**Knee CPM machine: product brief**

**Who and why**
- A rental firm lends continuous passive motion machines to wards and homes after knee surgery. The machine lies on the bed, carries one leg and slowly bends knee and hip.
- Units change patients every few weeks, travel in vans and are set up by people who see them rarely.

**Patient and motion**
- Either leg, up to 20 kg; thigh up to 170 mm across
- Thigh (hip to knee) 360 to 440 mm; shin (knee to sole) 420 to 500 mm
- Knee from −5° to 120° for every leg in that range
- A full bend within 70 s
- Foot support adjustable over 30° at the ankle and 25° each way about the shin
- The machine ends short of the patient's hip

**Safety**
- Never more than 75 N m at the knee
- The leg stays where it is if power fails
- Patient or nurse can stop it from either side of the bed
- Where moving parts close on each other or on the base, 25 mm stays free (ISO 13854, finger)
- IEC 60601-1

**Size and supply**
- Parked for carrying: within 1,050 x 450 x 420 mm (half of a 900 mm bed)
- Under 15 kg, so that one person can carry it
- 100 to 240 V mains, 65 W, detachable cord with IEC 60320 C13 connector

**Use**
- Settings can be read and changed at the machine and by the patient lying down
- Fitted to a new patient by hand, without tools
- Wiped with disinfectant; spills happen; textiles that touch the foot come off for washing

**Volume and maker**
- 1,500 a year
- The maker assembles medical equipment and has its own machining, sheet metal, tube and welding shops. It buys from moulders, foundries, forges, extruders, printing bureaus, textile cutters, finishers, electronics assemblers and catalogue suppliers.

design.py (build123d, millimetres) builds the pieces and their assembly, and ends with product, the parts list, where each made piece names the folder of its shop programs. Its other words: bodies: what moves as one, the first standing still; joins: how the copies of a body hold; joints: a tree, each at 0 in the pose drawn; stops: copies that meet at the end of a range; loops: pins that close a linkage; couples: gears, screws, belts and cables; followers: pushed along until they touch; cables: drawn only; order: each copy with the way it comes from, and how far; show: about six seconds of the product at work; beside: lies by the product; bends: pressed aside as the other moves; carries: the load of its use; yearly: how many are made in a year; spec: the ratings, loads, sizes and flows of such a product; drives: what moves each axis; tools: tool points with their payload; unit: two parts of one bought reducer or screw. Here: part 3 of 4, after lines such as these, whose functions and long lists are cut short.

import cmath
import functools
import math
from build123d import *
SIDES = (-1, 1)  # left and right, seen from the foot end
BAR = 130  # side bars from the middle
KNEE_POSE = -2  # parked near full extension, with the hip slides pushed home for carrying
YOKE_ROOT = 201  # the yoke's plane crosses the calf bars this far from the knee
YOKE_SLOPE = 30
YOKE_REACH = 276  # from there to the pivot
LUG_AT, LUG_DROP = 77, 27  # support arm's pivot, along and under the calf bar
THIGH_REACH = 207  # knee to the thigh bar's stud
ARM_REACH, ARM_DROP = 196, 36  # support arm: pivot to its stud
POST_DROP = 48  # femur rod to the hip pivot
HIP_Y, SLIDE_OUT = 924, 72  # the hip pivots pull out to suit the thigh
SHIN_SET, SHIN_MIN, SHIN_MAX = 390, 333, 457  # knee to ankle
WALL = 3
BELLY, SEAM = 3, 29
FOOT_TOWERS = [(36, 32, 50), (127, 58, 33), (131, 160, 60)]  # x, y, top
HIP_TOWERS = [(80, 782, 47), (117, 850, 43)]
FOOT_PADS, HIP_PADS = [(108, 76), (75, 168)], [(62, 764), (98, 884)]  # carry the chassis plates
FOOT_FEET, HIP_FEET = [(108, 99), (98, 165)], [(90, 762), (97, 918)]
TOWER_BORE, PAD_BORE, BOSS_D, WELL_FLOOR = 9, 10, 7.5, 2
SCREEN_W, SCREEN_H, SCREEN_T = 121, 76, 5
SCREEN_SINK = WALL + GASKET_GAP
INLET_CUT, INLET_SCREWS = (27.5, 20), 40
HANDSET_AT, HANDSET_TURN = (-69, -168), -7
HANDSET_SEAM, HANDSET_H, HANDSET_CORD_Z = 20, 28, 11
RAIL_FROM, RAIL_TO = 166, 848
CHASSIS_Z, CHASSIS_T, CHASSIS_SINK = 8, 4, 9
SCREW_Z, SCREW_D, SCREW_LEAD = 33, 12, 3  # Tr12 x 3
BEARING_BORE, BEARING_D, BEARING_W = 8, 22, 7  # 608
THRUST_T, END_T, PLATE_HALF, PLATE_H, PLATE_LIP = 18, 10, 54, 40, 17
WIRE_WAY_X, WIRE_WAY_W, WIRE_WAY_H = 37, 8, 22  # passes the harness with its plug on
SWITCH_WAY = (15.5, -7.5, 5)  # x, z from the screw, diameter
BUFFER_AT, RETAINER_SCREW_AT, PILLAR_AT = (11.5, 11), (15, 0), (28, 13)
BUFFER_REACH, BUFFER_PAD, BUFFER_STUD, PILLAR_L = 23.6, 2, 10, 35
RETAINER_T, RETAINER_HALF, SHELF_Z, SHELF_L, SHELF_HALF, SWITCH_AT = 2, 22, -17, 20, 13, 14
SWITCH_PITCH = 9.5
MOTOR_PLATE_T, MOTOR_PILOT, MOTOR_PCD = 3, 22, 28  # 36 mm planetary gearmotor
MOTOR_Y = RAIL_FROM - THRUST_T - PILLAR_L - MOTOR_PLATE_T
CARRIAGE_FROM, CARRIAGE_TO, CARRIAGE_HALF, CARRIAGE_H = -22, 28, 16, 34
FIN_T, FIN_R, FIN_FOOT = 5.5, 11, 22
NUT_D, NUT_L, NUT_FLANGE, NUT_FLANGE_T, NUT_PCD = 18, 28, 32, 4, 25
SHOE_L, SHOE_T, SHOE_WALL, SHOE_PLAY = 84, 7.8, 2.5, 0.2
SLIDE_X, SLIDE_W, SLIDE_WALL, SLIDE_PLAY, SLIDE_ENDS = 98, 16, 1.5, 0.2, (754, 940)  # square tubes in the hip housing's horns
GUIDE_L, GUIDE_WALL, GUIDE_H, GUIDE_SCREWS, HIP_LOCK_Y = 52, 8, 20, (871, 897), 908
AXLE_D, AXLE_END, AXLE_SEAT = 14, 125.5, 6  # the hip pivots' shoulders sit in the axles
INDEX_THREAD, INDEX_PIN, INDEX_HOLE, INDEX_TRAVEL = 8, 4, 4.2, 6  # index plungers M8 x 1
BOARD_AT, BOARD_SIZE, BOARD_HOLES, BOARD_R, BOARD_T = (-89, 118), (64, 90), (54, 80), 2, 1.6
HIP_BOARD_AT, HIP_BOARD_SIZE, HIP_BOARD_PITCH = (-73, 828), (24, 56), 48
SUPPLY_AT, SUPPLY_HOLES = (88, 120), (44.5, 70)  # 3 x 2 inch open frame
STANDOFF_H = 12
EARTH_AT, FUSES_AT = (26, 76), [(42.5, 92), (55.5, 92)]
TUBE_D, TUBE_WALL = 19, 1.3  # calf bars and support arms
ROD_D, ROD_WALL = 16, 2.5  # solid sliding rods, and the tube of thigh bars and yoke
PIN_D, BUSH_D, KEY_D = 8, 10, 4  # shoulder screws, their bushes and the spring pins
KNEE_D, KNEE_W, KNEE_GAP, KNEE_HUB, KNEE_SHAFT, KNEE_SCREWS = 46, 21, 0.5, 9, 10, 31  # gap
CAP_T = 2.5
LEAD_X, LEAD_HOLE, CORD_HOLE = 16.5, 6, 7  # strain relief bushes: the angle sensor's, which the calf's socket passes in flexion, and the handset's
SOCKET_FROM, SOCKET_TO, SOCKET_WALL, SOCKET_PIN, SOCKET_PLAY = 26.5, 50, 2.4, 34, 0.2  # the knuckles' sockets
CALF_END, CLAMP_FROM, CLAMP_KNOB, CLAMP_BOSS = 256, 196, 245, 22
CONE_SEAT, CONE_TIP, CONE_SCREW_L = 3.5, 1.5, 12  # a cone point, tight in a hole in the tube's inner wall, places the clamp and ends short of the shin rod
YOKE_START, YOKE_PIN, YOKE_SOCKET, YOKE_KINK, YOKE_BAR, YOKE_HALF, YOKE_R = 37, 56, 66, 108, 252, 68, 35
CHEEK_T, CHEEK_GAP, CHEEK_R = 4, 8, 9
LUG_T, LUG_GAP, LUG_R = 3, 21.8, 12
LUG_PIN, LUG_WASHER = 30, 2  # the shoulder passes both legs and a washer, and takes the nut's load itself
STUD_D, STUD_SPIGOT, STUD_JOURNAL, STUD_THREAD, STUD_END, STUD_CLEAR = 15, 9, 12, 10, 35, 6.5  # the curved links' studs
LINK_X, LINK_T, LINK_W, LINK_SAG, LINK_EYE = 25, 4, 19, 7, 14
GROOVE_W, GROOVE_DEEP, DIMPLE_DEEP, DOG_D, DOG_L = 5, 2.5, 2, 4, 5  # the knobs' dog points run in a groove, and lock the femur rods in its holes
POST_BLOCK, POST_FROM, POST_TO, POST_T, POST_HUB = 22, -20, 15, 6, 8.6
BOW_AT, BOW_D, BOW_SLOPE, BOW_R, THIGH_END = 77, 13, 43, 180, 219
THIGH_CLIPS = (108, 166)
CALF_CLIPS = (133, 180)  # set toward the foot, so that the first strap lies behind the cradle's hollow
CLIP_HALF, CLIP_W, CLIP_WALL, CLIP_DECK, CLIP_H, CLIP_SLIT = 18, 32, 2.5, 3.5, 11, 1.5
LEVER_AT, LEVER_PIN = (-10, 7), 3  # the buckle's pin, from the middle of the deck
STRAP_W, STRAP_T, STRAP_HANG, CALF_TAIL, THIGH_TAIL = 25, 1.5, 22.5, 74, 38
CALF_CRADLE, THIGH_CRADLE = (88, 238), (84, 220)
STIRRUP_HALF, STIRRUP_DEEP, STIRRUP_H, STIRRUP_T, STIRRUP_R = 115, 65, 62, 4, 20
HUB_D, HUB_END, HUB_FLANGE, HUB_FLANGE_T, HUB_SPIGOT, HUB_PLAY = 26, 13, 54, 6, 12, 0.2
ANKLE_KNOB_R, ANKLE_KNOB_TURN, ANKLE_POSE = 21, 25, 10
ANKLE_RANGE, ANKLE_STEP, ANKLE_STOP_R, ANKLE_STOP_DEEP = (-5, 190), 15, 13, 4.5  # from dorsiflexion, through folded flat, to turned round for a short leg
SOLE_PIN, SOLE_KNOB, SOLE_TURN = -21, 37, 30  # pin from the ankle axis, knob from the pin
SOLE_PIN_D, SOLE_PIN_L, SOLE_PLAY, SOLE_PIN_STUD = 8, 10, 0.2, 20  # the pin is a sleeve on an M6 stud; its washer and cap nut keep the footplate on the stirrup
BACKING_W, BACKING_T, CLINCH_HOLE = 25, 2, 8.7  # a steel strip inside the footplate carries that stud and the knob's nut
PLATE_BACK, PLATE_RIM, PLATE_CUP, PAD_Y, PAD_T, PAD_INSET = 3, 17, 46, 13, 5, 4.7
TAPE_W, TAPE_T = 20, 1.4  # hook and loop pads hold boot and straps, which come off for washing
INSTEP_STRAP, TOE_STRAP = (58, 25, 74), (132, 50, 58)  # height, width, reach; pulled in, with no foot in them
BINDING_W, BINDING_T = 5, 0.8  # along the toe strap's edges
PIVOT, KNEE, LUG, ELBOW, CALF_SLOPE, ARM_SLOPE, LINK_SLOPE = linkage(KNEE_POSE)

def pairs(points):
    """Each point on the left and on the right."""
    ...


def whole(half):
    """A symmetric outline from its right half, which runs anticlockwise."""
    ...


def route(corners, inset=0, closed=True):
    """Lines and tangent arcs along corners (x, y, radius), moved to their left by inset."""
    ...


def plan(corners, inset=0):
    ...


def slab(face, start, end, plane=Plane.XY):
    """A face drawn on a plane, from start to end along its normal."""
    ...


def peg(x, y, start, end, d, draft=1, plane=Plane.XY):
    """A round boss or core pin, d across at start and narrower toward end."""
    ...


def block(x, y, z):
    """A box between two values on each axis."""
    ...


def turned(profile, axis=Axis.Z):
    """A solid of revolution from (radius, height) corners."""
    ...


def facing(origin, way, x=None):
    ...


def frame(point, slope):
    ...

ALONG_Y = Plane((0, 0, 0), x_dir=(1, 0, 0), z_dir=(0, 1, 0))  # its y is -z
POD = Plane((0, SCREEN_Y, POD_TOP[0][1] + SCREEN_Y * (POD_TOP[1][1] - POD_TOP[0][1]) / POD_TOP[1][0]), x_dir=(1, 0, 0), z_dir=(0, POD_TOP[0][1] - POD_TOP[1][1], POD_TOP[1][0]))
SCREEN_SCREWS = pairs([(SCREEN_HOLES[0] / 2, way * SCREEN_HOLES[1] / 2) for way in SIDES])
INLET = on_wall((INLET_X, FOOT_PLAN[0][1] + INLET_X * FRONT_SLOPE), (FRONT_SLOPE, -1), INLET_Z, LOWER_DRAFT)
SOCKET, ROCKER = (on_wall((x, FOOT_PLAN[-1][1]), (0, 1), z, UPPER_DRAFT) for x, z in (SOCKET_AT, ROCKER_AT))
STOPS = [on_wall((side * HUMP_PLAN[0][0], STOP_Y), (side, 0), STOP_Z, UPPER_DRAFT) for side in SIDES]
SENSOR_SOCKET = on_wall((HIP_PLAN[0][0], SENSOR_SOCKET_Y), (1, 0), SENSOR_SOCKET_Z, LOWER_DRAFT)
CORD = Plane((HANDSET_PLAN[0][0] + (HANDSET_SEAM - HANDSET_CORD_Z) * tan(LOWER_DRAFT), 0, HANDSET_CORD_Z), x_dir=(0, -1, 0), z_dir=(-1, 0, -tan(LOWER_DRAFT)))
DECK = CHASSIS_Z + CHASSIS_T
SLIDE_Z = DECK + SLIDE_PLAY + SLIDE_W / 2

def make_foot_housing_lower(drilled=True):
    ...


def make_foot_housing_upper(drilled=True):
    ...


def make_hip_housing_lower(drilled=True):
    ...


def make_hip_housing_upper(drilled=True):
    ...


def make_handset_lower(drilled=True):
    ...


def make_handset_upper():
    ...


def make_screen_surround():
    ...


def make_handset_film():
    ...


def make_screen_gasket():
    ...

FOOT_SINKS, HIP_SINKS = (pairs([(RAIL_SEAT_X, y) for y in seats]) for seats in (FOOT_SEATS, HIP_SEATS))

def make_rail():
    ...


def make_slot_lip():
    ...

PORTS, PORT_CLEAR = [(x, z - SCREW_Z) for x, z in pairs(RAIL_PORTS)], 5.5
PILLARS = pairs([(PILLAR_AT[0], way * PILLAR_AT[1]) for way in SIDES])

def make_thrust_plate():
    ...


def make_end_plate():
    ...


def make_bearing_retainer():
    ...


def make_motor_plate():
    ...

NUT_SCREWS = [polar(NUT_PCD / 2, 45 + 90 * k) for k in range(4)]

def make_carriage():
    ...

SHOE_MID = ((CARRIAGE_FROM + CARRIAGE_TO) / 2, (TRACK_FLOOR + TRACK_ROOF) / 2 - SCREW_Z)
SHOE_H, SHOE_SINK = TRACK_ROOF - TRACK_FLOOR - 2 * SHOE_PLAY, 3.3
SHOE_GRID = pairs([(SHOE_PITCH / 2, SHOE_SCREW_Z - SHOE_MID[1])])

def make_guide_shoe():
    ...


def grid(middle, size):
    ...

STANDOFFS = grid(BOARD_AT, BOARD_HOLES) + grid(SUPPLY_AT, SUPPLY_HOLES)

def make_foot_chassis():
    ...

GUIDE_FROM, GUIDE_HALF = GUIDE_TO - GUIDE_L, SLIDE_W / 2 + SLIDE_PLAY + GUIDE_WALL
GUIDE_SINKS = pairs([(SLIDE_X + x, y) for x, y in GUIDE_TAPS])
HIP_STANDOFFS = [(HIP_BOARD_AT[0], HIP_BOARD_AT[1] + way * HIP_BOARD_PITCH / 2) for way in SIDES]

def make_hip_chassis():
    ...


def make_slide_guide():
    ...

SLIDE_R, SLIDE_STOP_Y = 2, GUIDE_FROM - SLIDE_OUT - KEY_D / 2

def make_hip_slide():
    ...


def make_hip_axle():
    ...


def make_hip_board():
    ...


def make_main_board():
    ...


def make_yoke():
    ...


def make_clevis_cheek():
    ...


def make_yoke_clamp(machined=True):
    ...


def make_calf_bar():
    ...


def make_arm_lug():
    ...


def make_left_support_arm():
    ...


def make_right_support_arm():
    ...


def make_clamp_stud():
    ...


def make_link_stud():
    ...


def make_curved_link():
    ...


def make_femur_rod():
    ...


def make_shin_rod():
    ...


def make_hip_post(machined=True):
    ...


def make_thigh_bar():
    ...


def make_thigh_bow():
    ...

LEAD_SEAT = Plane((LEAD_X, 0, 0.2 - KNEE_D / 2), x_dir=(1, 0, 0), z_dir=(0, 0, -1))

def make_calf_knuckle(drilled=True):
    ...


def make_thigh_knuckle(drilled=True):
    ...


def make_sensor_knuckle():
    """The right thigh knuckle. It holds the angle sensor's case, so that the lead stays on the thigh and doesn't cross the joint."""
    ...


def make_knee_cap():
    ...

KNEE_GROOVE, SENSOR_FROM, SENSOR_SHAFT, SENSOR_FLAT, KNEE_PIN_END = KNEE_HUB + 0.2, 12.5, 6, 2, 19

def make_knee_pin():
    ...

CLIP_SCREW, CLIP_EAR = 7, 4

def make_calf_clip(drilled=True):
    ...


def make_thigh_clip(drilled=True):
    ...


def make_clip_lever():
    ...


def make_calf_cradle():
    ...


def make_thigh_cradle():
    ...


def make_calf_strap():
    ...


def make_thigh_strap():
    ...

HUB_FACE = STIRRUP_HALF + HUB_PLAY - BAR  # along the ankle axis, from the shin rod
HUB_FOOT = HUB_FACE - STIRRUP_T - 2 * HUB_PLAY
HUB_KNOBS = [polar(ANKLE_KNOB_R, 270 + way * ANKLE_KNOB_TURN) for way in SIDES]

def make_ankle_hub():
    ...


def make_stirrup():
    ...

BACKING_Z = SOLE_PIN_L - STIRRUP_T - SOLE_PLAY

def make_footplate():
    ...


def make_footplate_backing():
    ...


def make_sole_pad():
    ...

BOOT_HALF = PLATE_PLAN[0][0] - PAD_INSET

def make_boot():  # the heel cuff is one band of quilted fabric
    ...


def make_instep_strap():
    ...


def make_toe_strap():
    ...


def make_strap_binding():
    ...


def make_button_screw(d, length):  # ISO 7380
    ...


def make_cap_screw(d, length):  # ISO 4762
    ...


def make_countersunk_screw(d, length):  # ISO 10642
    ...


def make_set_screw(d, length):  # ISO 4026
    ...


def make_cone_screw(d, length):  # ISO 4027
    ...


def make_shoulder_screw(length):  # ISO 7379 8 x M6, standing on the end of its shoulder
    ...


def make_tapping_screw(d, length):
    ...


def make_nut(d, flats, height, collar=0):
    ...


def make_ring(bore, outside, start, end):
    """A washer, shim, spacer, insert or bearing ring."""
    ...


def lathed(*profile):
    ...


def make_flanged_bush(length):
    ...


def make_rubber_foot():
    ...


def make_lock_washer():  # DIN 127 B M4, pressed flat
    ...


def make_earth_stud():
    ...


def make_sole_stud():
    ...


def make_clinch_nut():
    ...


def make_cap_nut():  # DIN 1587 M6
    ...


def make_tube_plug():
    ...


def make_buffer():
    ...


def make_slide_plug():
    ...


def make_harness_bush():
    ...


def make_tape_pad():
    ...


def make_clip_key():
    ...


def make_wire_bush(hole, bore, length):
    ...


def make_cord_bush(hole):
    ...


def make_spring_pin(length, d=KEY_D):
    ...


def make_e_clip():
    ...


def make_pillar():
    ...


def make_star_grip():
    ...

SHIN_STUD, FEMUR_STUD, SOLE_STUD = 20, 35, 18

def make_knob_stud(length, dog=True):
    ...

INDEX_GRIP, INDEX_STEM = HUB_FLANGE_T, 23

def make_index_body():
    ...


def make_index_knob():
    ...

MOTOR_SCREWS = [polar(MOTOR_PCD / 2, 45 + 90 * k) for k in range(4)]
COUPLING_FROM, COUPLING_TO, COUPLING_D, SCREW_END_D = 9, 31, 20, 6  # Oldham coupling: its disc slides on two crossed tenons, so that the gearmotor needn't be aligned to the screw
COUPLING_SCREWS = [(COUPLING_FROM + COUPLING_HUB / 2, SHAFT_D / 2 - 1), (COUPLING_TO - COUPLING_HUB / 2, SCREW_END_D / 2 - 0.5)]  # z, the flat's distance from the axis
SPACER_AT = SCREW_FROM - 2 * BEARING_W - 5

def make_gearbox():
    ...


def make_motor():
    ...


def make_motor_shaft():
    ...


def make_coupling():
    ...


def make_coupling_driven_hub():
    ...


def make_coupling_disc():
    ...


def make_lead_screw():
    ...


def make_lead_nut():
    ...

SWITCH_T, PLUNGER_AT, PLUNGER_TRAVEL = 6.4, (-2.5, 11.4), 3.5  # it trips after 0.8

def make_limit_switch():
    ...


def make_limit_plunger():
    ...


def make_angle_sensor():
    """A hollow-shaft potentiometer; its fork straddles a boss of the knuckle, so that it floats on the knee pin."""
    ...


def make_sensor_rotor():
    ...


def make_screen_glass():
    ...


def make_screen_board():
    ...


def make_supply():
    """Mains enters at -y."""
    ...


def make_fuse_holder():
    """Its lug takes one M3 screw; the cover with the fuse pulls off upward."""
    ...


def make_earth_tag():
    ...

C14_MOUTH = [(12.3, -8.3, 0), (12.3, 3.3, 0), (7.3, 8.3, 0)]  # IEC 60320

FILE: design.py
C14_PINS, INLET_T, INLET_DEEP = [(-7, -2), (7, -2), (0, 2)], 3, 16


def make_mains_inlet():
    w, h = INLET_CUT
    with BuildPart() as inlet:
        add(slab(plan(whole([(14, -12, 3), (28, 0, 5), (14, 12, 3)])), 0, INLET_T))
        add(slab(plan(whole([(w / 2 - 0.2, 0.2 - h / 2, 2.3), (w / 2 - 0.2, h / 2 - 0.2, 2.3)])), -INLET_DEEP, 0))
        add(slab(plan(whole(C14_MOUTH)), -13.5, INLET_T), mode=Mode.SUBTRACT)
        add([block((x - 1, x + 1), (y - 2, y + 2), (-14, 1.5)) for x, y in C14_PINS] + [block((x - 0.4, x + 0.4), (y - 2.4, y + 2.4), (-INLET_DEEP - 8, -INLET_DEEP)) for x, y in C14_PINS])
        with Locations(*pairs([(INLET_SCREWS / 2, 0, INLET_T)])):
            CounterSinkHole(1.7, 3.35, INLET_T, 90)
    return inlet.part


def bend_relief(start):
    """The ribbed sleeve of a moulded plug."""
    return [peg(0, 0, start, start + RELIEF_L, 8.5, 0), *[peg(0, 0, start + 1.5 + 4 * k, start + 4 + 4 * k, 13 - k, 0) for k in range(4)]]


CONNECTOR_L, PLUG_L, RELIEF_L = 26, 38, 16


def make_cord_connector():
    with BuildPart() as connector:
        add(slab(plan(whole(C14_MOUTH), 0.2), -13.5, INLET_T + 1))
        add([Solid.make_loft([Pos(0, 0, z) * route(whole([(w, -h, 3), (w, h, 3)])) for w, h, z in ((14, 10, INLET_T + 1), (13, 9.5, 14), (8.5, 7.5, CONNECTOR_L))], True), *bend_relief(CONNECTOR_L)])
        add([block((x - 0.97, x + 0.97), (y - 2, y + 2), (-14, 2)) for x, y in C14_PINS], mode=Mode.SUBTRACT)  # the contacts grip the blades
    return connector.part


def make_mains_plug():  # CEE 7/7
    with BuildPart() as plug:
        add([turned([(0, 0), (18.4, 0), (18.4, 17.5), (19.75, 17.5), (19.75, 21.5), (8, PLUG_L), (0, PLUG_L)]), *bend_relief(PLUG_L)])
        add([peg(side * 9.5, 0, -19, 0, 4.8, 0) for side in SIDES])
    return plug.part


ROCKER_TABS = grid((0, 0), (9, 7))


def make_rocker_body():
    with BuildPart() as body:
        add(turned([(0, -14), (9.4, -14), (9.85, -9), (9.85, 0), (11.5, 0), (11.5, 1.2), (10.7, 2), (0, 2)]))
        add([slab(plan([(9, -11, 0), (10.5, -WALL - 0.1, 0), (9, -WALL - 0.1, 0)]), -2.5, 2.5, Plane((0, 0, 0), x_dir=(side, 0, 0), z_dir=(0, -side, 0))) for side in SIDES])  # snap wings
        add([block((x - 2.4, x + 2.4), (y - 0.4, y + 0.4), (-22, -14)) for x, y in ROCKER_TABS])
        Sphere(8.5, mode=Mode.SUBTRACT)
    return body.part


def make_rocker():
    with BuildPart() as rocker:
        Sphere(8.3)
        add(slab(plan([(-9, -4, 0), (9, -4, 0), (9, 5, 0), (0, 1.8, 0), (-9, 1.8, 0)]), -9, 9, Plane.YZ), mode=Mode.INTERSECT)
    return rocker.part


GX_L, GX_TAIL, GX_BOOT = 32, 8, 16  # GX12: M12 x 1


def make_gx_socket():
    return lathed((0, -WALL - 10), (4, -WALL - 10), (4, -WALL - 6.5), (6, -WALL - 6.5), (6, -WALL - 2), (7.5, -WALL - 2), (7.5, -WALL), (6, -WALL), (6, 6.5), (4.8, 6.5), (4.8, -2), (0, -2))


def make_gx_plug():
    return lathed((0, -2), (4.65, -2), (4.65, 6.5), (6, 6.5), (6, 2.2), (7.5, 2.2), (7.5, 10), (6.5, 10), (6.5, GX_L - 11), (4.5, GX_L - GX_TAIL), (4.5, GX_L), (0, GX_L))


def make_plug_boot():
    return lathed((4.35, GX_L - GX_TAIL), (6.3, GX_L - GX_TAIL), (6, GX_L), (3, GX_L + GX_BOOT), (2.1, GX_L + GX_BOOT), (2.1, GX_L), (4.35, GX_L))


STOP_TRAVEL, STOP_DEEP = 4, 28


@functools.cache
def make_stop_body():
    with BuildPart() as body:
        add([turned([(0, -9.5), (8, -9.5), (8, 0), (9.5, 0), (9.5, 3), (8.5, 4), (6.2, 4), (6.2, -2), (0, -2)]), peg(0, 0, -STOP_DEEP, -9.5, 15.5, 0)])
        add([block((x - 0.25, x + 0.25), (-1.4, 1.4), (-STOP_DEEP - 6, -STOP_DEEP)) for x in (-4, 4)])
    return body.part


def make_stop_head():
    return lathed((0, 2), (6, 2), (6, 9), (11, 9), (12, 10), (12, 14), (10.5, 17), (7, 19), (0, 19.5))


@functools.cache
def make_cable_tie():
    with BuildPart() as tie:
        add([peg(0, 0, -1.8, 1.8, ROD_D + 2, 0, ALONG_Y), block((-3, 3), (-2.5, 2.5), (-ROD_D / 2 - 7, -ROD_D / 2))])
        add([peg(0, 0, -3, 3, ROD_D, 0, ALONG_Y), peg(0, ROD_D / 2 + 3.5, -3, 3, 4.1, 0, ALONG_Y)], mode=Mode.SUBTRACT)
    return tie.part


# ---- Where each copy sits, the left one first. A fastener's z points the way it comes from.
HIP = complex(HIP_Y, SEAM)
CALF, THIGH, ARM, POST, LINK = frame(KNEE, CALF_SLOPE), frame(KNEE, CALF_SLOPE - KNEE_POSE), frame(LUG, ARM_SLOPE), frame(HIP, ARM_SLOPE), frame(ELBOW, LINK_SLOPE)
YOKE, FEMUR, SHIN = CALF * frame(-YOKE_ROOT, YOKE_SLOPE), POST * Pos(0, 0, POST_DROP), CALF * Pos(0, -SHIN_SET, 0)
ANKLE = SHIN * Rot(ANKLE_POSE, 0, 0)
SOLE = ANKLE * facing((0, STIRRUP_T - STIRRUP_DEEP, SOLE_PIN), (0, 1, 0), (-1, 0, 0))
CARRIAGE, FORK = Pos(0, PIVOT.real, SCREW_Z), frame(PIVOT, 0)
DRIVE, THRUST, END = (facing((0, y, SCREW_Z), (0, way, 0), (-way, 0, 0)) for y, way in ((MOTOR_Y, 1), (RAIL_FROM, 1), (RAIL_TO, -1)))
NUT = CARRIAGE * facing((0, CARRIAGE_TO, 0), (0, 1, 0), (-1, 0, 0))
HANDSET = Pos(*HANDSET_AT) * Rot(0, 0, HANDSET_TURN)
SCREENS = [POD.offset(-SCREEN_SINK).location, HANDSET * Pos(0, 0, HANDSET_H - SCREEN_SINK)]
SWITCHES = [plate * facing((0, SHELF_Z + RETAINER_T, SWITCH_AT), (0, 1, 0), (-1, 0, 0)) for plate in (THRUST, END)]
BOARD, HIP_BOARD, SUPPLY = (Pos(*at, CHASSIS_Z + STANDOFF_H) for at in (BOARD_AT, HIP_BOARD_AT, SUPPLY_AT))
MAINS_PLUG = facing((-163, 560, 19.75), (0, -1, 0), (1, 0, 0))
UNDER = Rot(180, 0, 0)
TIE_AT = 62


def outward(base, x, y=0, z=0, way=1):
    """A seat on each side with its z across the machine, outward or inward, and its x along the link."""
    return [base * facing((side * x, y, z), (side * way, 0, 0), (0, 1, 0)) for side in SIDES]


def on_bars(base, y=0, left=(0, 0, 0), right=(0, 0, 0)):
    return [base * Pos(side * BAR, y, 0) * Rot(*turn) for side, turn in zip(SIDES, (left, right))]


def spots(points, z, base=Pos(), turn=Pos()):
    return [base * Pos(p[0], p[1], z) * turn for p in points]


def on_each(seats, *moves):
    return [seat * move for seat in seats for move in moves]


def clips(base, places):
    return [seat for y in places for seat in on_bars(base, y, (0, 0, 180))]


def clip_parts(move):
    return on_each(clips(CALF, [-y for y in CALF_CLIPS]), move(TUBE_D)) + on_each(clips(THIGH, THIGH_CLIPS), move(ROD_D))


def webbing(base, d, y):
    return base * Pos(0, y, d / 2 + CLIP_DECK + STRAP_T)


HUBS = [SHIN * facing((side * BAR, 0, 0), (side, 0, 0), (0, 0, -side)) for side in SIDES]
KNEE_CAPS = [seat * facing((way * KNEE_W, 0, 0), (way, 0, 0), (0, 1, 0)) for base, way in zip((CALF, THIGH), SIDES) for seat in on_bars(base)]  # both hinges have the calf's knuckle on their left
KNEE_PINS = on_each(on_bars(CALF), facing((0, 0, 0), (1, 0, 0), (0, 1, 0)))
SHOES = [CARRIAGE * facing((side * CARRIAGE_HALF, *SHOE_MID), (side, 0, 0), (0, side, 0)) for side in SIDES]
GROOVE_FLOOR = BAR + ROD_D / 2 - GROOVE_DEEP
FORK_HALF = CHEEK_GAP / 2 + CHEEK_T
ANKLE_LOCKS = [hub * Pos(*at, HUB_FACE + HUB_FLANGE_T) for hub, at in zip(HUBS, HUB_KNOBS)]
HIP_LOCKS = outward(Pos(), SLIDE_X - GUIDE_HALF, HIP_LOCK_Y, SLIDE_Z, way=-1)
SLIDES = spots(pairs([(SLIDE_X, 0)]), SLIDE_Z)
THIGH_KNUCKLES = on_bars(THIGH)
SENSOR_LEAD = THIGH_KNUCKLES[1] * LEAD_SEAT.location
GX_SOCKETS = [SOCKET.location, SENSOR_SOCKET.location]
SHIN_KNOBS, FEMUR_KNOBS = outward(CALF, GROOVE_FLOOR + SHIN_STUD, -CLAMP_KNOB), outward(ARM, GROOVE_FLOOR - DIMPLE_DEEP + FEMUR_STUD, ARM_REACH, -ARM_DROP)
SOLE_WASHERS = [SOLE * Pos(0, y, -STIRRUP_T - play) * UNDER for y, play in ((SOLE_KNOB, 0), (0, SOLE_PLAY))]
BACKING = SOLE * Pos(0, 0, BACKING_Z)
LUG_FACE = BAR + LUG_GAP / 2 + LUG_T
LUG_PIN_END = LUG_FACE + LUG_WASHER - LUG_PIN
PIVOT_ENDS = [FORK * facing((-FORK_HALF, 0, 0), (-1, 0, 0)), *outward(ARM, LUG_PIN_END, way=-1)]
BEARINGS = [THRUST * Pos(0, 0, -BEARING_W), THRUST * Pos(0, 0, -2 * BEARING_W), END * Pos(0, 0, -BEARING_W)]
SEATS = {
    "Slot lip": [Pos(0, (RAIL_FROM + RAIL_TO) / 2, 0) * Rot(0, 0, turn) for turn in (180, 0)],
    "Bearing retainer": [THRUST, END],
    "Guide shoe": SHOES,
    "Slide guide": spots(pairs([(SLIDE_X, 0)]), 0),
    "Hip slide": SLIDES,
    "Hip axle": outward(frame(HIP, 0), AXLE_END),
    "Slide plug": on_each(SLIDES, ALONG_Y.offset(SLIDE_ENDS[1]).location),
    "Guide screw": spots(GUIDE_SINKS, CHASSIS_Z, turn=UNDER),
    "Screen gasket": SCREENS,
    "Strap binding": [SOLE * Pos(0, TOE_STRAP[0] + side * (TOE_STRAP[1] - BINDING_W) / 2, 0) for side in SIDES],
    "Clevis cheek": [YOKE * facing((x, -YOKE_REACH, 0), (1, 0, 0), (0, 1, 0)) for x in (-FORK_HALF, CHEEK_GAP / 2)],
    "Yoke clamp": on_bars(CALF),
    "Calf bar": on_bars(CALF, 0, (0, 180, 0)),
    "Arm lug": on_bars(CALF, -LUG_AT),
    "Clamp stud": outward(ARM, BAR, ARM_REACH, -ARM_DROP),
    "Link stud": outward(THIGH, BAR, THIGH_REACH),
    "Curved link": [LINK * facing((x, 0, 0), (1, 0, 0), (0, 1, 0)) for x in (-BAR - LINK_X - LINK_T - 0.15, BAR + LINK_X + 0.15)],
    "Link bush": outward(ARM, BAR + LINK_X + 0.15, ARM_REACH, -ARM_DROP) + outward(THIGH, BAR + LINK_X + 0.15, THIGH_REACH),
    "Femur rod": on_bars(FEMUR, 0, (0, 180, 0)),
    "Hip post": on_bars(POST),
    "Shin rod": on_bars(SHIN, 0, (0, 180, 0)),
    "Thigh bar": on_bars(THIGH, 0, (0, 180, 0)),
    "Calf knuckle": on_each(on_bars(CALF), Rot(0, 0, 180)),
    "Sensor knuckle": THIGH_KNUCKLES[1:],
    "Thigh knuckle": THIGH_KNUCKLES[:1],
    "Knee cap": KNEE_CAPS,
    "Knee pin": KNEE_PINS,
    "Calf clip": clips(CALF, [-y for y in CALF_CLIPS]),
    "Thigh clip": clips(THIGH, THIGH_CLIPS),
    "Clip lever": clip_parts(lambda d: facing((LEVER_AT[0], 0, d / 2 + CLIP_DECK + LEVER_AT[1]), (0, -1, 0), (1, 0, 0))),
    "Calf strap": [webbing(CALF, TUBE_D, -y) for y in CALF_CLIPS],
    "Thigh strap": [webbing(THIGH, ROD_D, y) for y in THIGH_CLIPS],
    "Ankle hub": HUBS,
    "Rubber foot": spots(pairs(FOOT_FEET + HIP_FEET), BELLY),
    "Case screw": [Pos(x, y, z - WELL_FLOOR) * UNDER for x, y, z in pairs(FOOT_TOWERS + HIP_TOWERS)],
    "Pad screw": spots(pairs(FOOT_PADS + HIP_PADS), CHASSIS_Z - WELL_FLOOR, turn=UNDER),
    "Rail screw": spots(FOOT_SINKS + HIP_SINKS, CHASSIS_Z, turn=UNDER),
    "Thrust plate screw": spots(PORTS, -THRUST_T, THRUST, UNDER),
    "End plate screw": spots(PORTS, -END_T, END, UNDER),
    "Retainer screw": on_each([THRUST, END], *spots(pairs([RETAINER_SCREW_AT]), RETAINER_T)),
    "Buffer": on_each([THRUST, END], *spots(pairs([BUFFER_AT]), RETAINER_T)),
    "Wire bush": on_each([THRUST, END], Pos(*SWITCH_WAY[:2], RETAINER_T)),
    "Harness bush": [THRUST * Pos(WIRE_WAY_X, 0, -THRUST_T) * UNDER, END * Pos(-WIRE_WAY_X, 0, -END_T) * UNDER],
    "Bearing outer ring": BEARINGS,
    "Bearing inner ring": BEARINGS,
    "Limit switch": SWITCHES,
    "Limit plunger": SWITCHES,
    "Switch screw": on_each(SWITCHES, *spots(pairs([(SWITCH_PITCH / 2, 0)]), SWITCH_T)),
    "Motor pillar": spots(PILLARS, -THRUST_T, THRUST, UNDER),
    "Pillar screw": spots(PILLARS, 0, DRIVE, UNDER),
    "Motor screw": spots(MOTOR_SCREWS, MOTOR_PLATE_T, DRIVE),
    "Coupling screw": [DRIVE * facing((0, flat + 6, z), (0, 1, 0)) for z, flat in COUPLING_SCREWS],
    "Nut screw": spots(NUT_SCREWS, NUT_FLANGE_T, NUT),
    "Shoe screw": on_each(SHOES, *spots(SHOE_GRID, SHOE_T - SHOE_SINK)),
    "Standoff": spots(STANDOFFS + HIP_STANDOFFS, CHASSIS_Z),
    "Board screw": spots(STANDOFFS + HIP_STANDOFFS, CHASSIS_Z + STANDOFF_H + BOARD_T),
    "Fuse holder": spots(FUSES_AT, DECK),
    "Fuse holder screw": spots(FUSES_AT, DECK + 3),
    "Socket nut": GX_SOCKETS,
    "Inlet screw": spots(pairs([(INLET_SCREWS / 2, 0)]), INLET_T, INLET.location),
    "Inlet nut": spots(pairs([(INLET_SCREWS / 2, 0)]), -WALL, INLET.location, UNDER),
    "Screen glass": SCREENS,
    "Screen board": SCREENS,
    "Screen screw": spots(SCREEN_SCREWS, -SCREEN_T - BOARD_T, SCREENS[0], UNDER),
    "Handset screw": spots(SCREEN_SCREWS, -SCREEN_T - BOARD_T - WELL_FLOOR, SCREENS[1], UNDER),
    "Stop button": [seat.location for seat in STOPS],
    "Stop head": [seat.location for seat in STOPS],
    "Stop nut": [seat.location * Pos(0, 0, -WALL) * UNDER for seat in STOPS],
    "Arm pivot screw": outward(ARM, LUG_PIN_END),
    "Arm washer": outward(ARM, LUG_FACE),
    "Hip pivot screw": outward(POST, AXLE_END - AXLE_SEAT),
    "Pivot washer": PIVOT_ENDS,
    "Pivot nut": on_each(PIVOT_ENDS, Pos(0, 0, 1.6)),
    "Stud screw": outward(THIGH, BAR - ROD_D / 2, THIGH_REACH, way=-1),
    "Long bush": [FORK * facing((FIN_T / 2, 0, 0), (1, 0, 0)), *outward(POST, BAR + POST_HUB / 2)],
    "Arm bush": outward(ARM, BAR + TUBE_D / 2) + outward(ARM, BAR - TUBE_D / 2, way=-1),
    "Link nut": outward(ARM, BAR + LINK_X + LINK_T + 0.3, ARM_REACH, -ARM_DROP) + outward(THIGH, BAR + LINK_X + LINK_T + 0.3, THIGH_REACH),
    "Star knob": [*SHIN_KNOBS, *FEMUR_KNOBS, SOLE_WASHERS[0] * Pos(0, 0, 1.6)],
    "Sole washer": SOLE_WASHERS,
    "Shin knob stud": SHIN_KNOBS,
    "Femur knob stud": FEMUR_KNOBS,
    "Index plunger": ANKLE_LOCKS + HIP_LOCKS,
    "Index knob": ANKLE_LOCKS + HIP_LOCKS,
    "Clamp screw": outward(CALF, BAR - TUBE_D / 2 + (CONE_SEAT - CONE_TIP) / 2 - CONE_SCREW_L, -CLAMP_KNOB, way=-1),
    "Long spring pin": [*outward(CALF, BAR + 12, -SOCKET_PIN), *on_each(HUBS, facing((12, 0, 0), (1, 0, 0)))],
    "Short spring pin": [*outward(YOKE, BAR + 10, -YOKE_PIN), *outward(THIGH, BAR + 10, SOCKET_PIN), *outward(FEMUR, BAR + 10), *outward(Pos(), SLIDE_X + 10, SLIDE_STOP_Y, SLIDE_Z)],
    "Knee shim": on_each(KNEE_PINS, Pos(0, 0, -KNEE_GAP / 2)),
    "Knee clip": on_each(KNEE_PINS, Pos(0, 0, KNEE_GROOVE + 0.05) * Rot(0, 0, 90)),
    "Cap screw": on_each(KNEE_CAPS, *spots(pairs([(KNEE_SCREWS / 2, 0)]), CAP_T)),
    "Tube plug": [seat * facing((0, 0, 0), (0, 1, 0)) for seat in on_bars(THIGH, THIGH_END)],
    "Clip screw": clip_parts(lambda d: facing((CLIP_EAR, 0, -d / 2 - CLIP_SCREW), (1, 0, 0))),
    "Clip key": clip_parts(lambda d: Pos(0, 0, -d / 2) * UNDER),
    "Tape pad": [*outward(SOLE, BOOT_HALF, 13, PAD_Y + 1 + TAPE_W / 2), *spots(pairs([(18, strap[0]) for strap in (INSTEP_STRAP, TOE_STRAP)]), PLATE_BACK - TAPE_T, SOLE)],
    "Lever pin": clip_parts(lambda d: facing((LEVER_AT[0], CLIP_W / 2, d / 2 + CLIP_DECK + LEVER_AT[1]), (0, 1, 0))),
    "Ankle stop pin": on_each(HUBS, Pos(0, ANKLE_STOP_R, HUB_FACE + ANKLE_STOP_DEEP - 8) * UNDER),
    "Ankle washer": on_each(HUBS, Pos(0, 0, HUB_FOOT) * UNDER),
    "Ankle screw": on_each(HUBS, Pos(0, 0, HUB_FOOT - 3) * UNDER),
}

if __name__ == "__main__":
    slot_lip, bearing_retainer, guide_shoe, clevis_cheek, yoke_clamp = make_slot_lip(), make_bearing_retainer(), make_guide_shoe(), make_clevis_cheek(), make_yoke_clamp()
    calf_bar, arm_lug, clamp_stud, link_stud, curved_link, femur_rod = make_calf_bar(), make_arm_lug(), make_clamp_stud(), make_link_stud(), make_curved_link(), make_femur_rod()
    hip_post, shin_rod, thigh_bar, calf_knuckle = make_hip_post(), make_shin_rod(), make_thigh_bar(), make_calf_knuckle()
    knee_cap, knee_pin, calf_clip, thigh_clip, clip_lever = make_knee_cap(), make_knee_pin(), make_calf_clip(), make_thigh_clip(), make_clip_lever()
    calf_strap, thigh_strap, ankle_hub, pillar, plunger, e_clip = make_calf_strap(), make_thigh_strap(), make_ankle_hub(), make_pillar(), make_limit_plunger(), make_e_clip()
    buffer, slide_guide, hip_slide, hip_axle, screen_gasket, strap_binding = make_buffer(), make_slide_guide(), make_hip_slide(), make_hip_axle(), make_screen_gasket(), make_strap_binding()
    assembly = Compound(children=[
        Location() * make_rail(),  # Rail-1
        Location() * make_foot_housing_lower(),  # Foot housing lower-1
        Location() * make_foot_housing_upper(),  # Foot housing upper-1
        Location() * make_hip_housing_lower(),  # Hip housing lower-1
        Location() * make_hip_housing_upper(),  # Hip housing upper-1
        HANDSET * make_handset_lower(),  # Handset lower-1
        HANDSET * make_handset_upper(),  # Handset upper-1
        POD.location * make_screen_surround(),  # Screen surround-1
        HANDSET * Pos(0, 0, HANDSET_H) * make_handset_film(),  # Handset film-1
        Pos(0, 0, CHASSIS_Z) * make_foot_chassis(),  # Foot chassis-1
        Pos(0, 0, CHASSIS_Z) * make_hip_chassis(),  # Hip chassis-1
        THRUST * make_thrust_plate(),  # Thrust plate-1
        END * make_end_plate(),  # End plate-1
        DRIVE * make_motor_plate(),  # Motor plate-1
        BOARD * make_main_board(),  # Main board-1
        HIP_BOARD * make_hip_board(),  # Hip board-1
        CARRIAGE * make_carriage(),  # Carriage-1
        YOKE * make_yoke(),  # Yoke-1
        on_bars(ARM)[0] * make_left_support_arm(),  # Left support arm-1
        on_bars(ARM)[1] * make_right_support_arm(),  # Right support arm-1
        THIGH * facing((0, BOW_AT, 0), (0, -1, 0), (1, 0, 0)) * make_thigh_bow(),  # Thigh bow-1

        webbing(CALF, TUBE_D, -sum(CALF_CRADLE) / 2) * make_calf_cradle(),  # Calf cradle-1
        webbing(THIGH, ROD_D, sum(THIGH_CRADLE) / 2) * make_thigh_cradle(),  # Thigh cradle-1
        ANKLE * make_stirrup(),  # Stirrup-1
        SOLE * make_footplate(),  # Footplate-1
        BACKING * make_footplate_backing(),  # Footplate backing-1
        SOLE * Pos(0, 0, PAD_Y) * make_sole_pad(),  # Sole pad-1
        SOLE * Pos(0, 0, PAD_Y + PAD_T) * make_boot(),  # Boot-1
        SOLE * Pos(0, INSTEP_STRAP[0], 0) * make_instep_strap(),  # Instep strap-1
        SOLE * Pos(0, TOE_STRAP[0], 0) * make_toe_strap(),  # Toe strap-1
        *[at * strap_binding for at in SEATS["Strap binding"]],  # Strap binding
        *[at * slot_lip for at in SEATS["Slot lip"]],  # Slot lip
        *[at * bearing_retainer for at in SEATS["Bearing retainer"]],  # Bearing retainer
        *[at * guide_shoe for at in SEATS["Guide shoe"]],  # Guide shoe
        *[at * slide_guide for at in SEATS["Slide guide"]],  # Slide guide
        *[at * hip_slide for at in SEATS["Hip slide"]],  # Hip slide
        *[at * hip_axle for at in SEATS["Hip axle"]],  # Hip axle
        *[at * screen_gasket for at in SEATS["Screen gasket"]],  # Screen gasket
        *[at * clevis_cheek for at in SEATS["Clevis cheek"]],  # Clevis cheek
        *[at * yoke_clamp for at in SEATS["Yoke clamp"]],  # Yoke clamp
        *[at * calf_bar for at in SEATS["Calf bar"]],  # Calf bar
        *[at * arm_lug for at in SEATS["Arm lug"]],  # Arm lug
        *[at * clamp_stud for at in SEATS["Clamp stud"]],  # Clamp stud
        *[at * link_stud for at in SEATS["Link stud"]],  # Link stud
        *[at * curved_link for at in SEATS["Curved link"]],  # Curved link
        *[at * femur_rod for at in SEATS["Femur rod"]],  # Femur rod
        *[at * hip_post for at in SEATS["Hip post"]],  # Hip post
        *[at * shin_rod for at in SEATS["Shin rod"]],  # Shin rod
        *[at * thigh_bar for at in SEATS["Thigh bar"]],  # Thigh bar
        *[at * calf_knuckle for at in SEATS["Calf knuckle"]],  # Calf knuckle
        THIGH_KNUCKLES[1] * make_sensor_knuckle(),  # Sensor knuckle-1
        THIGH_KNUCKLES[0] * make_thigh_knuckle(),  # Thigh knuckle-1
        *[at * knee_cap for at in SEATS["Knee cap"]],  # Knee cap
        *[at * knee_pin for at in SEATS["Knee pin"]],  # Knee pin
        *[at * calf_clip for at in SEATS["Calf clip"]],  # Calf clip
        *[at * thigh_clip for at in SEATS["Thigh clip"]],  # Thigh clip
        *[at * clip_lever for at in SEATS["Clip lever"]],  # Clip lever
        *[at * calf_strap for at in SEATS["Calf strap"]],  # Calf strap
        *[at * thigh_strap for at in SEATS["Thigh strap"]],  # Thigh strap
        *[at * ankle_hub for at in SEATS["Ankle hub"]],  # Ankle hub
        DRIVE * make_gearbox(),  # Gearbox-1
        DRIVE * make_motor(),  # Motor-1
        DRIVE * make_motor_shaft(),  # Motor shaft-1
        DRIVE * make_coupling(),  # Coupling-1
        DRIVE * make_coupling_disc(),  # Coupling disc-1
        DRIVE * make_coupling_driven_hub(),  # Coupling driven hub-1
        DRIVE * make_lead_screw(),  # Lead screw-1
        NUT * make_lead_nut(),  # Lead nut-1
        DRIVE * Pos(0, 0, SPACER_AT) * make_ring(8.1, 12, 0, 5),  # Bearing spacer-1
        DRIVE * Pos(0, 0, SPACER_AT) * UNDER * make_nut(8, 13, 4),  # Bearing nut-1
        *[at * make_ring(13, BEARING_D, 0, BEARING_W) for at in SEATS["Bearing outer ring"]],  # Bearing outer ring
        *[at * make_ring(BEARING_BORE, 12.5, 0, BEARING_W) for at in SEATS["Bearing inner ring"]],  # Bearing inner ring
        *[at * buffer for at in SEATS["Buffer"]],  # Buffer
        *[at * make_wire_bush(SWITCH_WAY[2], 4, RETAINER_T + END_T) for at in SEATS["Wire bush"]],  # Wire bush
        *[at * make_harness_bush() for at in SEATS["Harness bush"]],  # Harness bush
        *[at * make_limit_switch() for at in SEATS["Limit switch"]],  # Limit switch
        *[at * plunger for at in SEATS["Limit plunger"]],  # Limit plunger
        *[at * pillar for at in SEATS["Motor pillar"]],  # Motor pillar
        SUPPLY * make_supply(),  # Power supply-1
        *[at * make_fuse_holder() for at in SEATS["Fuse holder"]],  # Fuse holder
        *[at * make_button_screw(3, 6) for at in SEATS["Fuse holder screw"]],  # Fuse holder screw
        Pos(*EARTH_AT, CHASSIS_Z) * make_earth_stud(),  # Earth stud-1
        Pos(*EARTH_AT, DECK) * Rot(0, 0, -20) * make_earth_tag(),  # Earth tag-1
        Pos(*EARTH_AT, DECK + 0.8) * make_lock_washer(),  # Earth washer-1
        Pos(*EARTH_AT, DECK + 1.7) * make_nut(4, 7, 3.2),  # Earth nut-1
        INLET.location * make_mains_inlet(),  # Mains inlet-1
        INLET.location * make_cord_connector(),  # Cord connector-1
        MAINS_PLUG * make_mains_plug(),  # Mains plug-1
        ROCKER.location * make_rocker_body(),  # Mains switch-1
        ROCKER.location * make_rocker(),  # Switch rocker-1
        SOCKET.location * make_gx_socket(),  # Handset socket-1
        SENSOR_SOCKET.location * make_gx_socket(),  # Sensor socket-1
        *[at * make_nut(12, 14, 2) for at in SEATS["Socket nut"]],  # Socket nut
        SOCKET.location * make_gx_plug(),  # Handset plug-1
        SOCKET.location * make_plug_boot(),  # Plug boot-1
        SENSOR_SOCKET.location * make_gx_plug(),  # Sensor plug-1
        SENSOR_LEAD * make_cord_bush(LEAD_HOLE),  # Sensor cord bush-1
        HANDSET * CORD.location * make_cord_bush(CORD_HOLE),  # Handset cord bush-1
        *[at * make_screen_glass() for at in SEATS["Screen glass"]],  # Screen glass
        *[at * make_screen_board() for at in SEATS["Screen board"]],  # Screen board
        *[at * make_stop_body() for at in SEATS["Stop button"]],  # Stop button
        *[at * make_stop_head() for at in SEATS["Stop head"]],  # Stop head
        *[at * make_ring(16, 19, 0, 4) for at in SEATS["Stop nut"]],  # Stop nut
        KNEE_CAPS[3] * Pos(0, 0, SENSOR_FROM - KNEE_W) * make_angle_sensor(),  # Angle sensor-1
        KNEE_PINS[1] * Pos(0, 0, SENSOR_FROM) * make_sensor_rotor(),  # Sensor rotor-1
        THIGH * Pos(BAR, TIE_AT, 0) * make_cable_tie(),  # Cable tie-1
        *[at * make_star_grip() for at in SEATS["Star knob"]],  # Star knob
        *[at * make_knob_stud(SHIN_STUD) for at in SEATS["Shin knob stud"]],  # Shin knob stud
        *[at * make_knob_stud(FEMUR_STUD) for at in SEATS["Femur knob stud"]],  # Femur knob stud
        SEATS["Star knob"][-1] * make_knob_stud(SOLE_STUD, dog=False),  # Sole knob stud-1
        *[at * make_ring(6.4, 12, 0, 1.6) for at in SEATS["Sole washer"]],  # Sole washer
        BACKING * UNDER * make_ring(6.1, SOLE_PIN_D, 0, SOLE_PIN_L),  # Sole spacer-1
        BACKING * Pos(0, 0, BACKING_T) * UNDER * make_sole_stud(),  # Sole pivot stud-1
        BACKING * Pos(0, SOLE_KNOB, BACKING_T) * make_clinch_nut(),  # Sole knob nut-1
        SOLE_WASHERS[1] * Pos(0, 0, 1.6) * make_cap_nut(),  # Sole cap nut-1
        *[at * make_index_body() for at in SEATS["Index plunger"]],  # Index plunger
        *[at * make_index_knob() for at in SEATS["Index knob"]],  # Index knob
        *[at * make_tape_pad() for at in SEATS["Tape pad"]],  # Tape pad
        *[at * make_clip_key() for at in SEATS["Clip key"]],  # Clip key
        *[at * make_slide_plug() for at in SEATS["Slide plug"]],  # Slide plug
        *[at * make_countersunk_screw(4, 10) for at in SEATS["Guide screw"]],  # Guide screw
        *[at * make_spring_pin(8) for at in SEATS["Ankle stop pin"]],  # Ankle stop pin
        *[at * make_ring(6.4, 17, 0, 3) for at in SEATS["Ankle washer"]],  # Ankle washer
        *[at * make_button_screw(6, 12) for at in SEATS["Ankle screw"]],  # Ankle screw
        FORK * facing((-FORK_HALF, 0, 0), (1, 0, 0)) * make_shoulder_screw(16),  # Yoke pivot screw-1
        *[at * make_shoulder_screw(LUG_PIN) for at in SEATS["Arm pivot screw"]],  # Arm pivot screw
        *[at * make_ring(PIN_D + 0.1, 15, 0, LUG_WASHER) for at in SEATS["Arm washer"]],  # Arm washer
        *[at * make_shoulder_screw(16) for at in SEATS["Hip pivot screw"]],  # Hip pivot screw
        *[at * make_ring(6.4, 12, 0, 1.6) for at in SEATS["Pivot washer"]],  # Pivot washer
        *[at * make_nut(6, 10, 5.2, 1.8) for at in SEATS["Pivot nut"]],  # Pivot nut
        *[at * make_button_screw(6, 25) for at in SEATS["Stud screw"]],  # Stud screw
        *[at * make_flanged_bush(7.5) for at in SEATS["Long bush"]],  # Long bush
        *[at * make_flanged_bush(5.5) for at in SEATS["Arm bush"]],  # Arm bush
        *[at * make_ring(STUD_JOURNAL + 0.04, LINK_EYE + 0.04, 0, LINK_T) for at in SEATS["Link bush"]],  # Link bush
        *[at * make_nut(STUD_THREAD, 16, 5) for at in SEATS["Link nut"]],  # Link nut
        *[at * make_cone_screw(6, CONE_SCREW_L) for at in SEATS["Clamp screw"]],  # Clamp screw
        *[at * make_spring_pin(24) for at in SEATS["Long spring pin"]],  # Long spring pin
        *[at * make_spring_pin(20) for at in SEATS["Short spring pin"]],  # Short spring pin
        *[at * make_ring(KNEE_SHAFT + 0.1, 16, 0, KNEE_GAP) for at in SEATS["Knee shim"]],  # Knee shim
        *[at * e_clip for at in SEATS["Knee clip"]],  # Knee clip
        *[at * make_tapping_screw(2.9, 9.5) for at in SEATS["Cap screw"]],  # Cap screw
        *[at * make_tube_plug() for at in SEATS["Tube plug"]],  # Tube plug
        *[at * make_tapping_screw(2.9, 13) for at in SEATS["Clip screw"]],  # Clip screw
        *[at * make_spring_pin(CLIP_W, LEVER_PIN) for at in SEATS["Lever pin"]],  # Lever pin
        *[at * make_rubber_foot() for at in SEATS["Rubber foot"]],  # Rubber foot
        *[at * make_tapping_screw(3.5, 13) for at in SEATS["Case screw"]],  # Case screw
        *[at * make_button_screw(4, 6) for at in SEATS["Pad screw"]],  # Pad screw
        *[at * make_countersunk_screw(4, 10) for at in SEATS["Rail screw"]],  # Rail screw
        *[at * make_cap_screw(5, 30) for at in SEATS["Thrust plate screw"]],  # Thrust plate screw
        *[at * make_cap_screw(5, 20) for at in SEATS["End plate screw"]],  # End plate screw
        *[at * make_button_screw(3, 8) for at in SEATS["Retainer screw"]],  # Retainer screw
        *[at * make_cap_screw(2, 8) for at in SEATS["Switch screw"]],  # Switch screw
        *[at * make_button_screw(4, 10) for at in SEATS["Pillar screw"]],  # Pillar screw
        *[at * make_button_screw(3, 8) for at in SEATS["Motor screw"]],  # Motor screw
        *[at * make_set_screw(4, 6) for at in SEATS["Coupling screw"]],  # Coupling screw
        *[at * make_countersunk_screw(3, 12) for at in SEATS["Nut screw"]],  # Nut screw
        *[at * make_button_screw(4, 12) for at in SEATS["Shoe screw"]],  # Shoe screw
        *[at * make_ring(3, 4.2, 0, STANDOFF_H) for at in SEATS["Standoff"]],  # Standoff
        *[at * make_button_screw(3, 8) for at in SEATS["Board screw"]],  # Board screw
        *[at * make_countersunk_screw(3, 10) for at in SEATS["Inlet screw"]],  # Inlet screw
        *[at * make_nut(3, 5.5, 2.4) for at in SEATS["Inlet nut"]],  # Inlet nut
        *[at * make_tapping_screw(2.9, 8) for at in SEATS["Screen screw"]],  # Screen screw
        *[at * make_tapping_screw(2.9, 9.5) for at in SEATS["Handset screw"]],  # Handset screw
    ])


def made(material, finish, *names, **more):
    return {name: {"folder": name.lower().replace(" ", "_"), "material": material, "finish": finish, **more} for name in names}


def standard(bought, *names, **more):
    return {name: {"bought": bought, **more} for name in names}


def unit(bought, material, finish, grams, *threads):
    return {"bought": bought, "material": material, "finish": finish, "grams": grams, **({"threads": list(threads)} if threads else {})}


def thread(male, d, pitch, start, end):
    ends = [list(p) if isinstance(p, tuple) else [0, 0, p] for p in (start, end)]
    return {"male": male, "d": d, "pitch": pitch, "from": ends[0], "to": ends[1]}


def copies(name, *numbers):
    return [f"{name}-{n}" for n in numbers or range(1, len(SEATS.get(name, [0])) + 1)]


def every(*names):
    return [copy for name in names for copy in copies(name)]


def joined(first, second, how):
    """Copy to copy; a single copy takes all of the other list."""
    return [[a, second[k * len(second) // len(first)], how] for k, a in enumerate(first)]


def spot(seat, x=0, y=0, z=0):
    return [round(v, 3) for v in (seat * Pos(x, y, z)).position]


def along(seat, x=0, y=0, z=1):
    return [round(v, 5) for v in (seat * Pos(x, y, z)).position - seat.position]


def put(names, way, travel):
    return {"put": names, "from": list(way), "travel": travel}


def fit(name, travel, *numbers, way=(0, 0, 1)):
    """Steps that bring each copy in along its own axis; those that come the same way share one."""
    steps = {}
    for copy in copies(name, *numbers):
        steps.setdefault(tuple(along(SEATS[name][int(copy.rsplit("-", 1)[1]) - 1], *way)), []).append(copy)
    return [put(names, direction, travel) for direction, names in steps.items()]


def group(name, *steps):
    return {"group": name, "steps": list(steps)}


def cable(d, finish, *points, ends=(None, None)):
    """A smooth run through points on the base, or (body, point); ends are its first and last direction."""
    bodies, places = zip(*[p if isinstance(p[0], str) else ("base", p) for p in points])
    ways = [Vector(*places[min(k + 1, len(places) - 1)]) - Vector(*places[max(k - 1, 0)]) for k in range(len(places))]
    ways[0], ways[-1] = (Vector(*given) if given else way for given, way in zip(ends, (ways[0], ways[-1])))
    return {"d": d, "finish": finish, "through": [[body, list(place), [round(v, 3) for v in way.normalized()]] for body, place, way in zip(bodies, places, ways)]}


X, Y, Z, LEFT, FOOT, DOWN = (1, 0, 0), (0, 1, 0), (0, 0, 1), (-1, 0, 0), (0, -1, 0), (0, 0, -1)
STAINLESS, BRIGHT, BLACK, WHITE, BEIGE, GREY = "polished stainless steel", "satin anodised aluminium", "#17181b plastic", "#f1f1f5 plastic", "#d3d1cb plastic", "#c6c8c5 plastic"
GEARMOTOR, LEAD_SCREW = "planetary gear motor 36 mm, 24 V, 200 rpm, 0.9 N m, with Hall encoder", "rolled lead screw Tr12 x 3, 725 long, ends machined, with flanged bronze nut"
SCREEN, STOP, STAR = "5 inch serial touch display module, 5 V 2 W", "emergency stop button 16 mm, 24 mm head, twist release, 1 NC, 24 V 3 A", "star knob 32 with M6 stud, DIN 6336"
LIMIT, SENSOR, ROCKER_SWITCH = "subminiature microswitch 20 x 10 x 6.4, long-stroke plunger with 2.7 overtravel, 2 A 24 V", "hollow-shaft potentiometer 20 mm, 10 k, 5 V, 6 mm D bore", "round rocker switch, double pole, hole 20, 3 mm panel, 6 A 250 V"
INDEX = "index plunger M8x1, pin 4, travel 6, with rest position and 22 knob"
OLDHAM = "Oldham coupling 20 x 22, bores 8 and 6, through-bored acetal disc, 2 N m, for 1 mm offset and 1 degree"

PIECES = {
    **made("ABS V0", WHITE, "Foot housing upper", "Hip housing upper", "Handset upper"),
    **made("ABS V0", BEIGE, "Foot housing lower", "Hip housing lower", "Handset lower"),
    **made("PET", "#8590a0 plastic", "Screen surround"),
    **made("PET", WHITE, "Handset film"),
    **made("foam", "black foam", "Screen gasket"),
    **made("aluminium 6063-T6", BRIGHT, "Rail", "Slide guide"),
    **made("rubber EPDM", "black rubber", "Slot lip"),
    **made("mild steel S235", "zinc steel", "Foot chassis", "Motor plate"),
    **made("structural steel S355", "zinc steel", "Hip chassis"),
    **made("steel DC01", "zinc steel", "Bearing retainer"),
    **made("aluminium 6061-T6", "aluminium", "Thrust plate", "End plate"),
    **made("aluminium 6061-T6", BRIGHT, "Carriage", "Ankle hub"),
    **made("acetal (POM)", "white plastic", "Guide shoe"),
    **made("FR4", "green circuit board", "Main board", "Hip board"),
    **made("stainless steel 304", STAINLESS, "Yoke", "Clevis cheek", "Calf bar", "Arm lug", "Left support arm", "Right support arm", "Clamp stud", "Link stud", "Curved link", "Femur rod", "Shin rod", "Thigh bar", "Thigh bow", "Hip slide", "Hip axle"),
    **made("stainless steel 303", "stainless steel", "Knee pin"),
    **made("aluminium A356", "black paint", "Yoke clamp"),
    **made("aluminium A380", "#c9cccf paint", "Hip post"),
    **made("PA6-GF30", BLACK, "Calf knuckle", "Sensor knuckle", "Thigh knuckle", "Knee cap", "Calf clip", "Thigh clip", "Clip lever", "Footplate"),
    **made("ABS", GREY, "Calf cradle", "Thigh cradle"),
    **made("fabric", "black fabric", "Calf strap", "Thigh strap", "Instep strap", "Toe strap", "Strap binding"),
    **made("fabric", "black fabric", "Sole pad", "Boot"),  # quilted
    **made("aluminium 5052-H32", BRIGHT, "Stirrup"),
    **made("steel DC01", "zinc steel", "Footplate backing"),
    "Gearbox": unit(GEARMOTOR, "steel and zinc", "steel", 152, *[thread(False, 3, 0.5, (x, y, 0), (x, y, -7)) for x, y in MOTOR_SCREWS]),
    "Motor": unit(GEARMOTOR, "zinc steel", "grey zinc steel", 220),
    "Motor shaft": unit(GEARMOTOR, "steel C45", "steel", 11),
    **{name: unit(OLDHAM, "aluminium", "aluminium", 6, thread(False, 4, 0.7, (0, COUPLING_D / 2, z), (0, flat + 0.5, z))) for name, (z, flat) in zip(("Coupling", "Coupling driven hub"), COUPLING_SCREWS)},
    "Coupling disc": unit(OLDHAM, "acetal", "black plastic", 1.8),
    "Lead screw": unit(LEAD_SCREW, "steel C45", "steel", 547, thread(True, 8, 1, COUPLING_TO + 1, SPACER_AT + 2)),
    "Lead nut": unit(LEAD_SCREW, "bronze", "bronze", 52),
    "Bearing spacer": unit("spacer sleeve 8 x 12 x 5", "steel", "steel", 2.4),
    "Buffer": unit("hexagon stop bolt M4, 21.6 high, with polyurethane pad", "steel", "zinc steel", 7.5, thread(True, 4, 0.7, 0, -BUFFER_STUD)),
    "Wire bush": unit("insulating cable bush, hole 5, bore 4", "pa6", "white plastic", 0.12),
    "Harness bush": unit("split oval cable bush, slot 8 x 22", "pa6", "white plastic", 0.6),
    "Limit switch": unit(LIMIT, "pbt", "black plastic", 1.6),
    "Limit plunger": unit(LIMIT, "pbt", "red plastic", 0.02),
    "Motor pillar": unit("male-female hexagon standoff M4 x 35 + 8", "brass", "brass", 12.5, thread(True, 4, 0.7, 0, -8), thread(False, 4, 0.7, PILLAR_L, PILLAR_L - 8)),
    "Power supply": unit("medical open frame power supply 100-240 V to 24 V, 2.7 A, 65 W", "circuit board", "green circuit board", 115),
    "Fuse holder": unit("covered chassis fuse holder 5 x 20 with fuse T 1.6 A 250 V", "pa6", "black plastic", 9),
    "Earth tag": unit("crimp ring terminal M4, 1.5 mm2", "copper, tinned", "tin", 0.6),
    "Earth washer": unit("spring lock washer M4, DIN 127 B, 4.1 x 7.6 x 0.9", "zinc steel", "zinc steel", 0.19),
    "Mains inlet": unit("IEC appliance inlet C14, 10 A 250 V, screwed", "pa6", "black plastic", 12),
    "Cord connector": unit("IEC C13 connector, 10 A, moulded on the mains cord", "pvc", "black plastic", 30),
    "Mains plug": unit("mains plug CEE 7/7, 10 A, with 1.5 m cord 3 x 0.75 mm2", "pvc", "black plastic", 140),
    "Mains switch": unit(ROCKER_SWITCH, "pa6", "black plastic", 4),
    "Switch rocker": unit(ROCKER_SWITCH, "pc", "black plastic", 1.6),
    **{f"{name} socket": unit(f"GX12-{pins} panel socket, 125 V 5 A", "zinc alloy, nickel plated", "nickel", 6, thread(True, 12, 1, -WALL, 6.5)) for name, pins in (("Handset", 4), ("Sensor", 3))},
    "Socket nut": unit("panel nut M12 x 1", "brass, nickel plated", "nickel", 1, thread(False, 12, 1, 0, 2)),
    **{f"{name} plug": unit(f"GX12-{pins} cable plug, 125 V 5 A", "zinc alloy, nickel plated", "nickel", 12, thread(False, 12, 1, 2.2, 6.5)) for name, pins in (("Handset", 4), ("Sensor", 3))},
    "Plug boot": unit("bend relief boot for a 9 mm plug tail, cord 4", "rubber", "black rubber", 1.4),
    "Sensor cord bush": unit("strain relief bushing, hole 6, 3 mm panel, cord 4", "pa6", "black plastic", 0.7),
    "Handset cord bush": unit("strain relief bushing, hole 7, 3 mm panel, cord 4", "pa6", "grey plastic", 0.7),
    "Screen glass": unit(SCREEN, "glass", "#2b3038 plastic", 110),
    "Screen board": unit(SCREEN, "circuit board", "green circuit board", 45),
    "Stop button": unit(STOP, "pa6", "black plastic", 10, thread(True, 16, 1, -0.5, -9.5)),
    "Stop head": unit(STOP, "pa6", "#c4161c plastic", 5),
    "Stop nut": unit("panel ring nut M16 x 1", "pa6", "grey plastic", 1, thread(False, 16, 1, 0, 4)),
    "Angle sensor": unit(SENSOR, "pbt", "black plastic", 3),
    "Sensor rotor": unit(SENSOR, "acetal", "white plastic", 0.5),
    "Cable tie": unit("cable tie 3.6 with cable eye", "pa6", "black plastic", 0.5),
    "Star knob": unit(STAR, "pa6, glass-filled", BLACK, 9),
    **{f"{name} knob stud": unit(STAR, "stainless steel", "stainless steel", 3.6 + 0.2 * length, thread(True, 6, 1, 0, tip - length)) for name, length, tip in (("Shin", SHIN_STUD, DOG_L), ("Femur", FEMUR_STUD, DOG_L), ("Sole", SOLE_STUD, 0))},
    "Index plunger": unit(INDEX, "steel", "blackened steel", 11, thread(True, INDEX_THREAD, 1, 0, -INDEX_GRIP)),
    "Index knob": unit(INDEX, "hardened steel pin with a pa6 knob", BLACK, 7),
    "Tape pad": unit("hook and loop pad 20 x 20, a pair: self-adhesive hooks, sew-on loops", "nylon fabric", "black fabric", 0.3),
    "Clip key": unit("weld pin 3 x 4, ISO 13918 UT, stainless", "stainless steel 304", "stainless steel", 0.22),
    "Slide plug": unit("tube end plug for square tube 16 x 1.5", "polyethylene", "white plastic", 1.4),
    "Ankle washer": unit("thick washer DIN 7349 M6, 6.4 x 17 x 3", "stainless steel", "stainless steel", 4.6),
    "Sole spacer": unit("spacer sleeve 6.1 x 8 x 10, stainless", "stainless steel", "stainless steel", 1.7),
    **{f"{name} pivot screw": unit(f"shoulder screw 8 x {length}, M6, stainless", "stainless steel", "stainless steel", 7 + 0.4 * length, thread(True, 6, 1, -2.5, -11)) for name, length in (("Yoke", 16), ("Arm", LUG_PIN), ("Hip", 16))},
    "Arm washer": unit("washer for clevis pins ISO 8738 8, 8.1 x 15 x 2, stainless", "stainless steel", "stainless steel", 2),
    "Long bush": unit("flanged plain bush 8 x 10 x 7.5", "filled pa6 with solid lubricant", "dark grey plastic", 0.45),
    "Arm bush": unit("flanged plain bush 8 x 10 x 5.5", "filled pa6 with solid lubricant", "dark grey plastic", 0.37),
    "Link bush": unit("plain bush 12 x 14 x 4", "filled pa6 with solid lubricant", "dark grey plastic", 0.24),
    "Lever pin": unit("slotted spring pin ISO 8752 3 x 32, stainless", "stainless spring steel", "stainless steel", 1),
    "Ankle stop pin": unit("slotted spring pin ISO 8752 4 x 8, stainless", "stainless spring steel", "stainless steel", 0.5),
    "Long spring pin": unit("slotted spring pin ISO 8752 4 x 24, stainless", "stainless spring steel", "stainless steel", 1.4),
    "Short spring pin": unit("slotted spring pin ISO 8752 4 x 20, stainless", "stainless spring steel", "stainless steel", 1.2),
    "Clamp screw": unit("set screw with cone point ISO 4027 M6 x 12", "steel", "blackened steel", 1.9, thread(True, 6, 1, 0, (6 - CONE_TIP) / 2 - CONE_SCREW_L)),
    "Knee shim": unit("shim ring DIN 988 10 x 16 x 0.5", "steel", "steel", 0.5),
    "Tube plug": unit("tube end plug for tube 16 x 2.5", "polyethylene", "black plastic", 1),
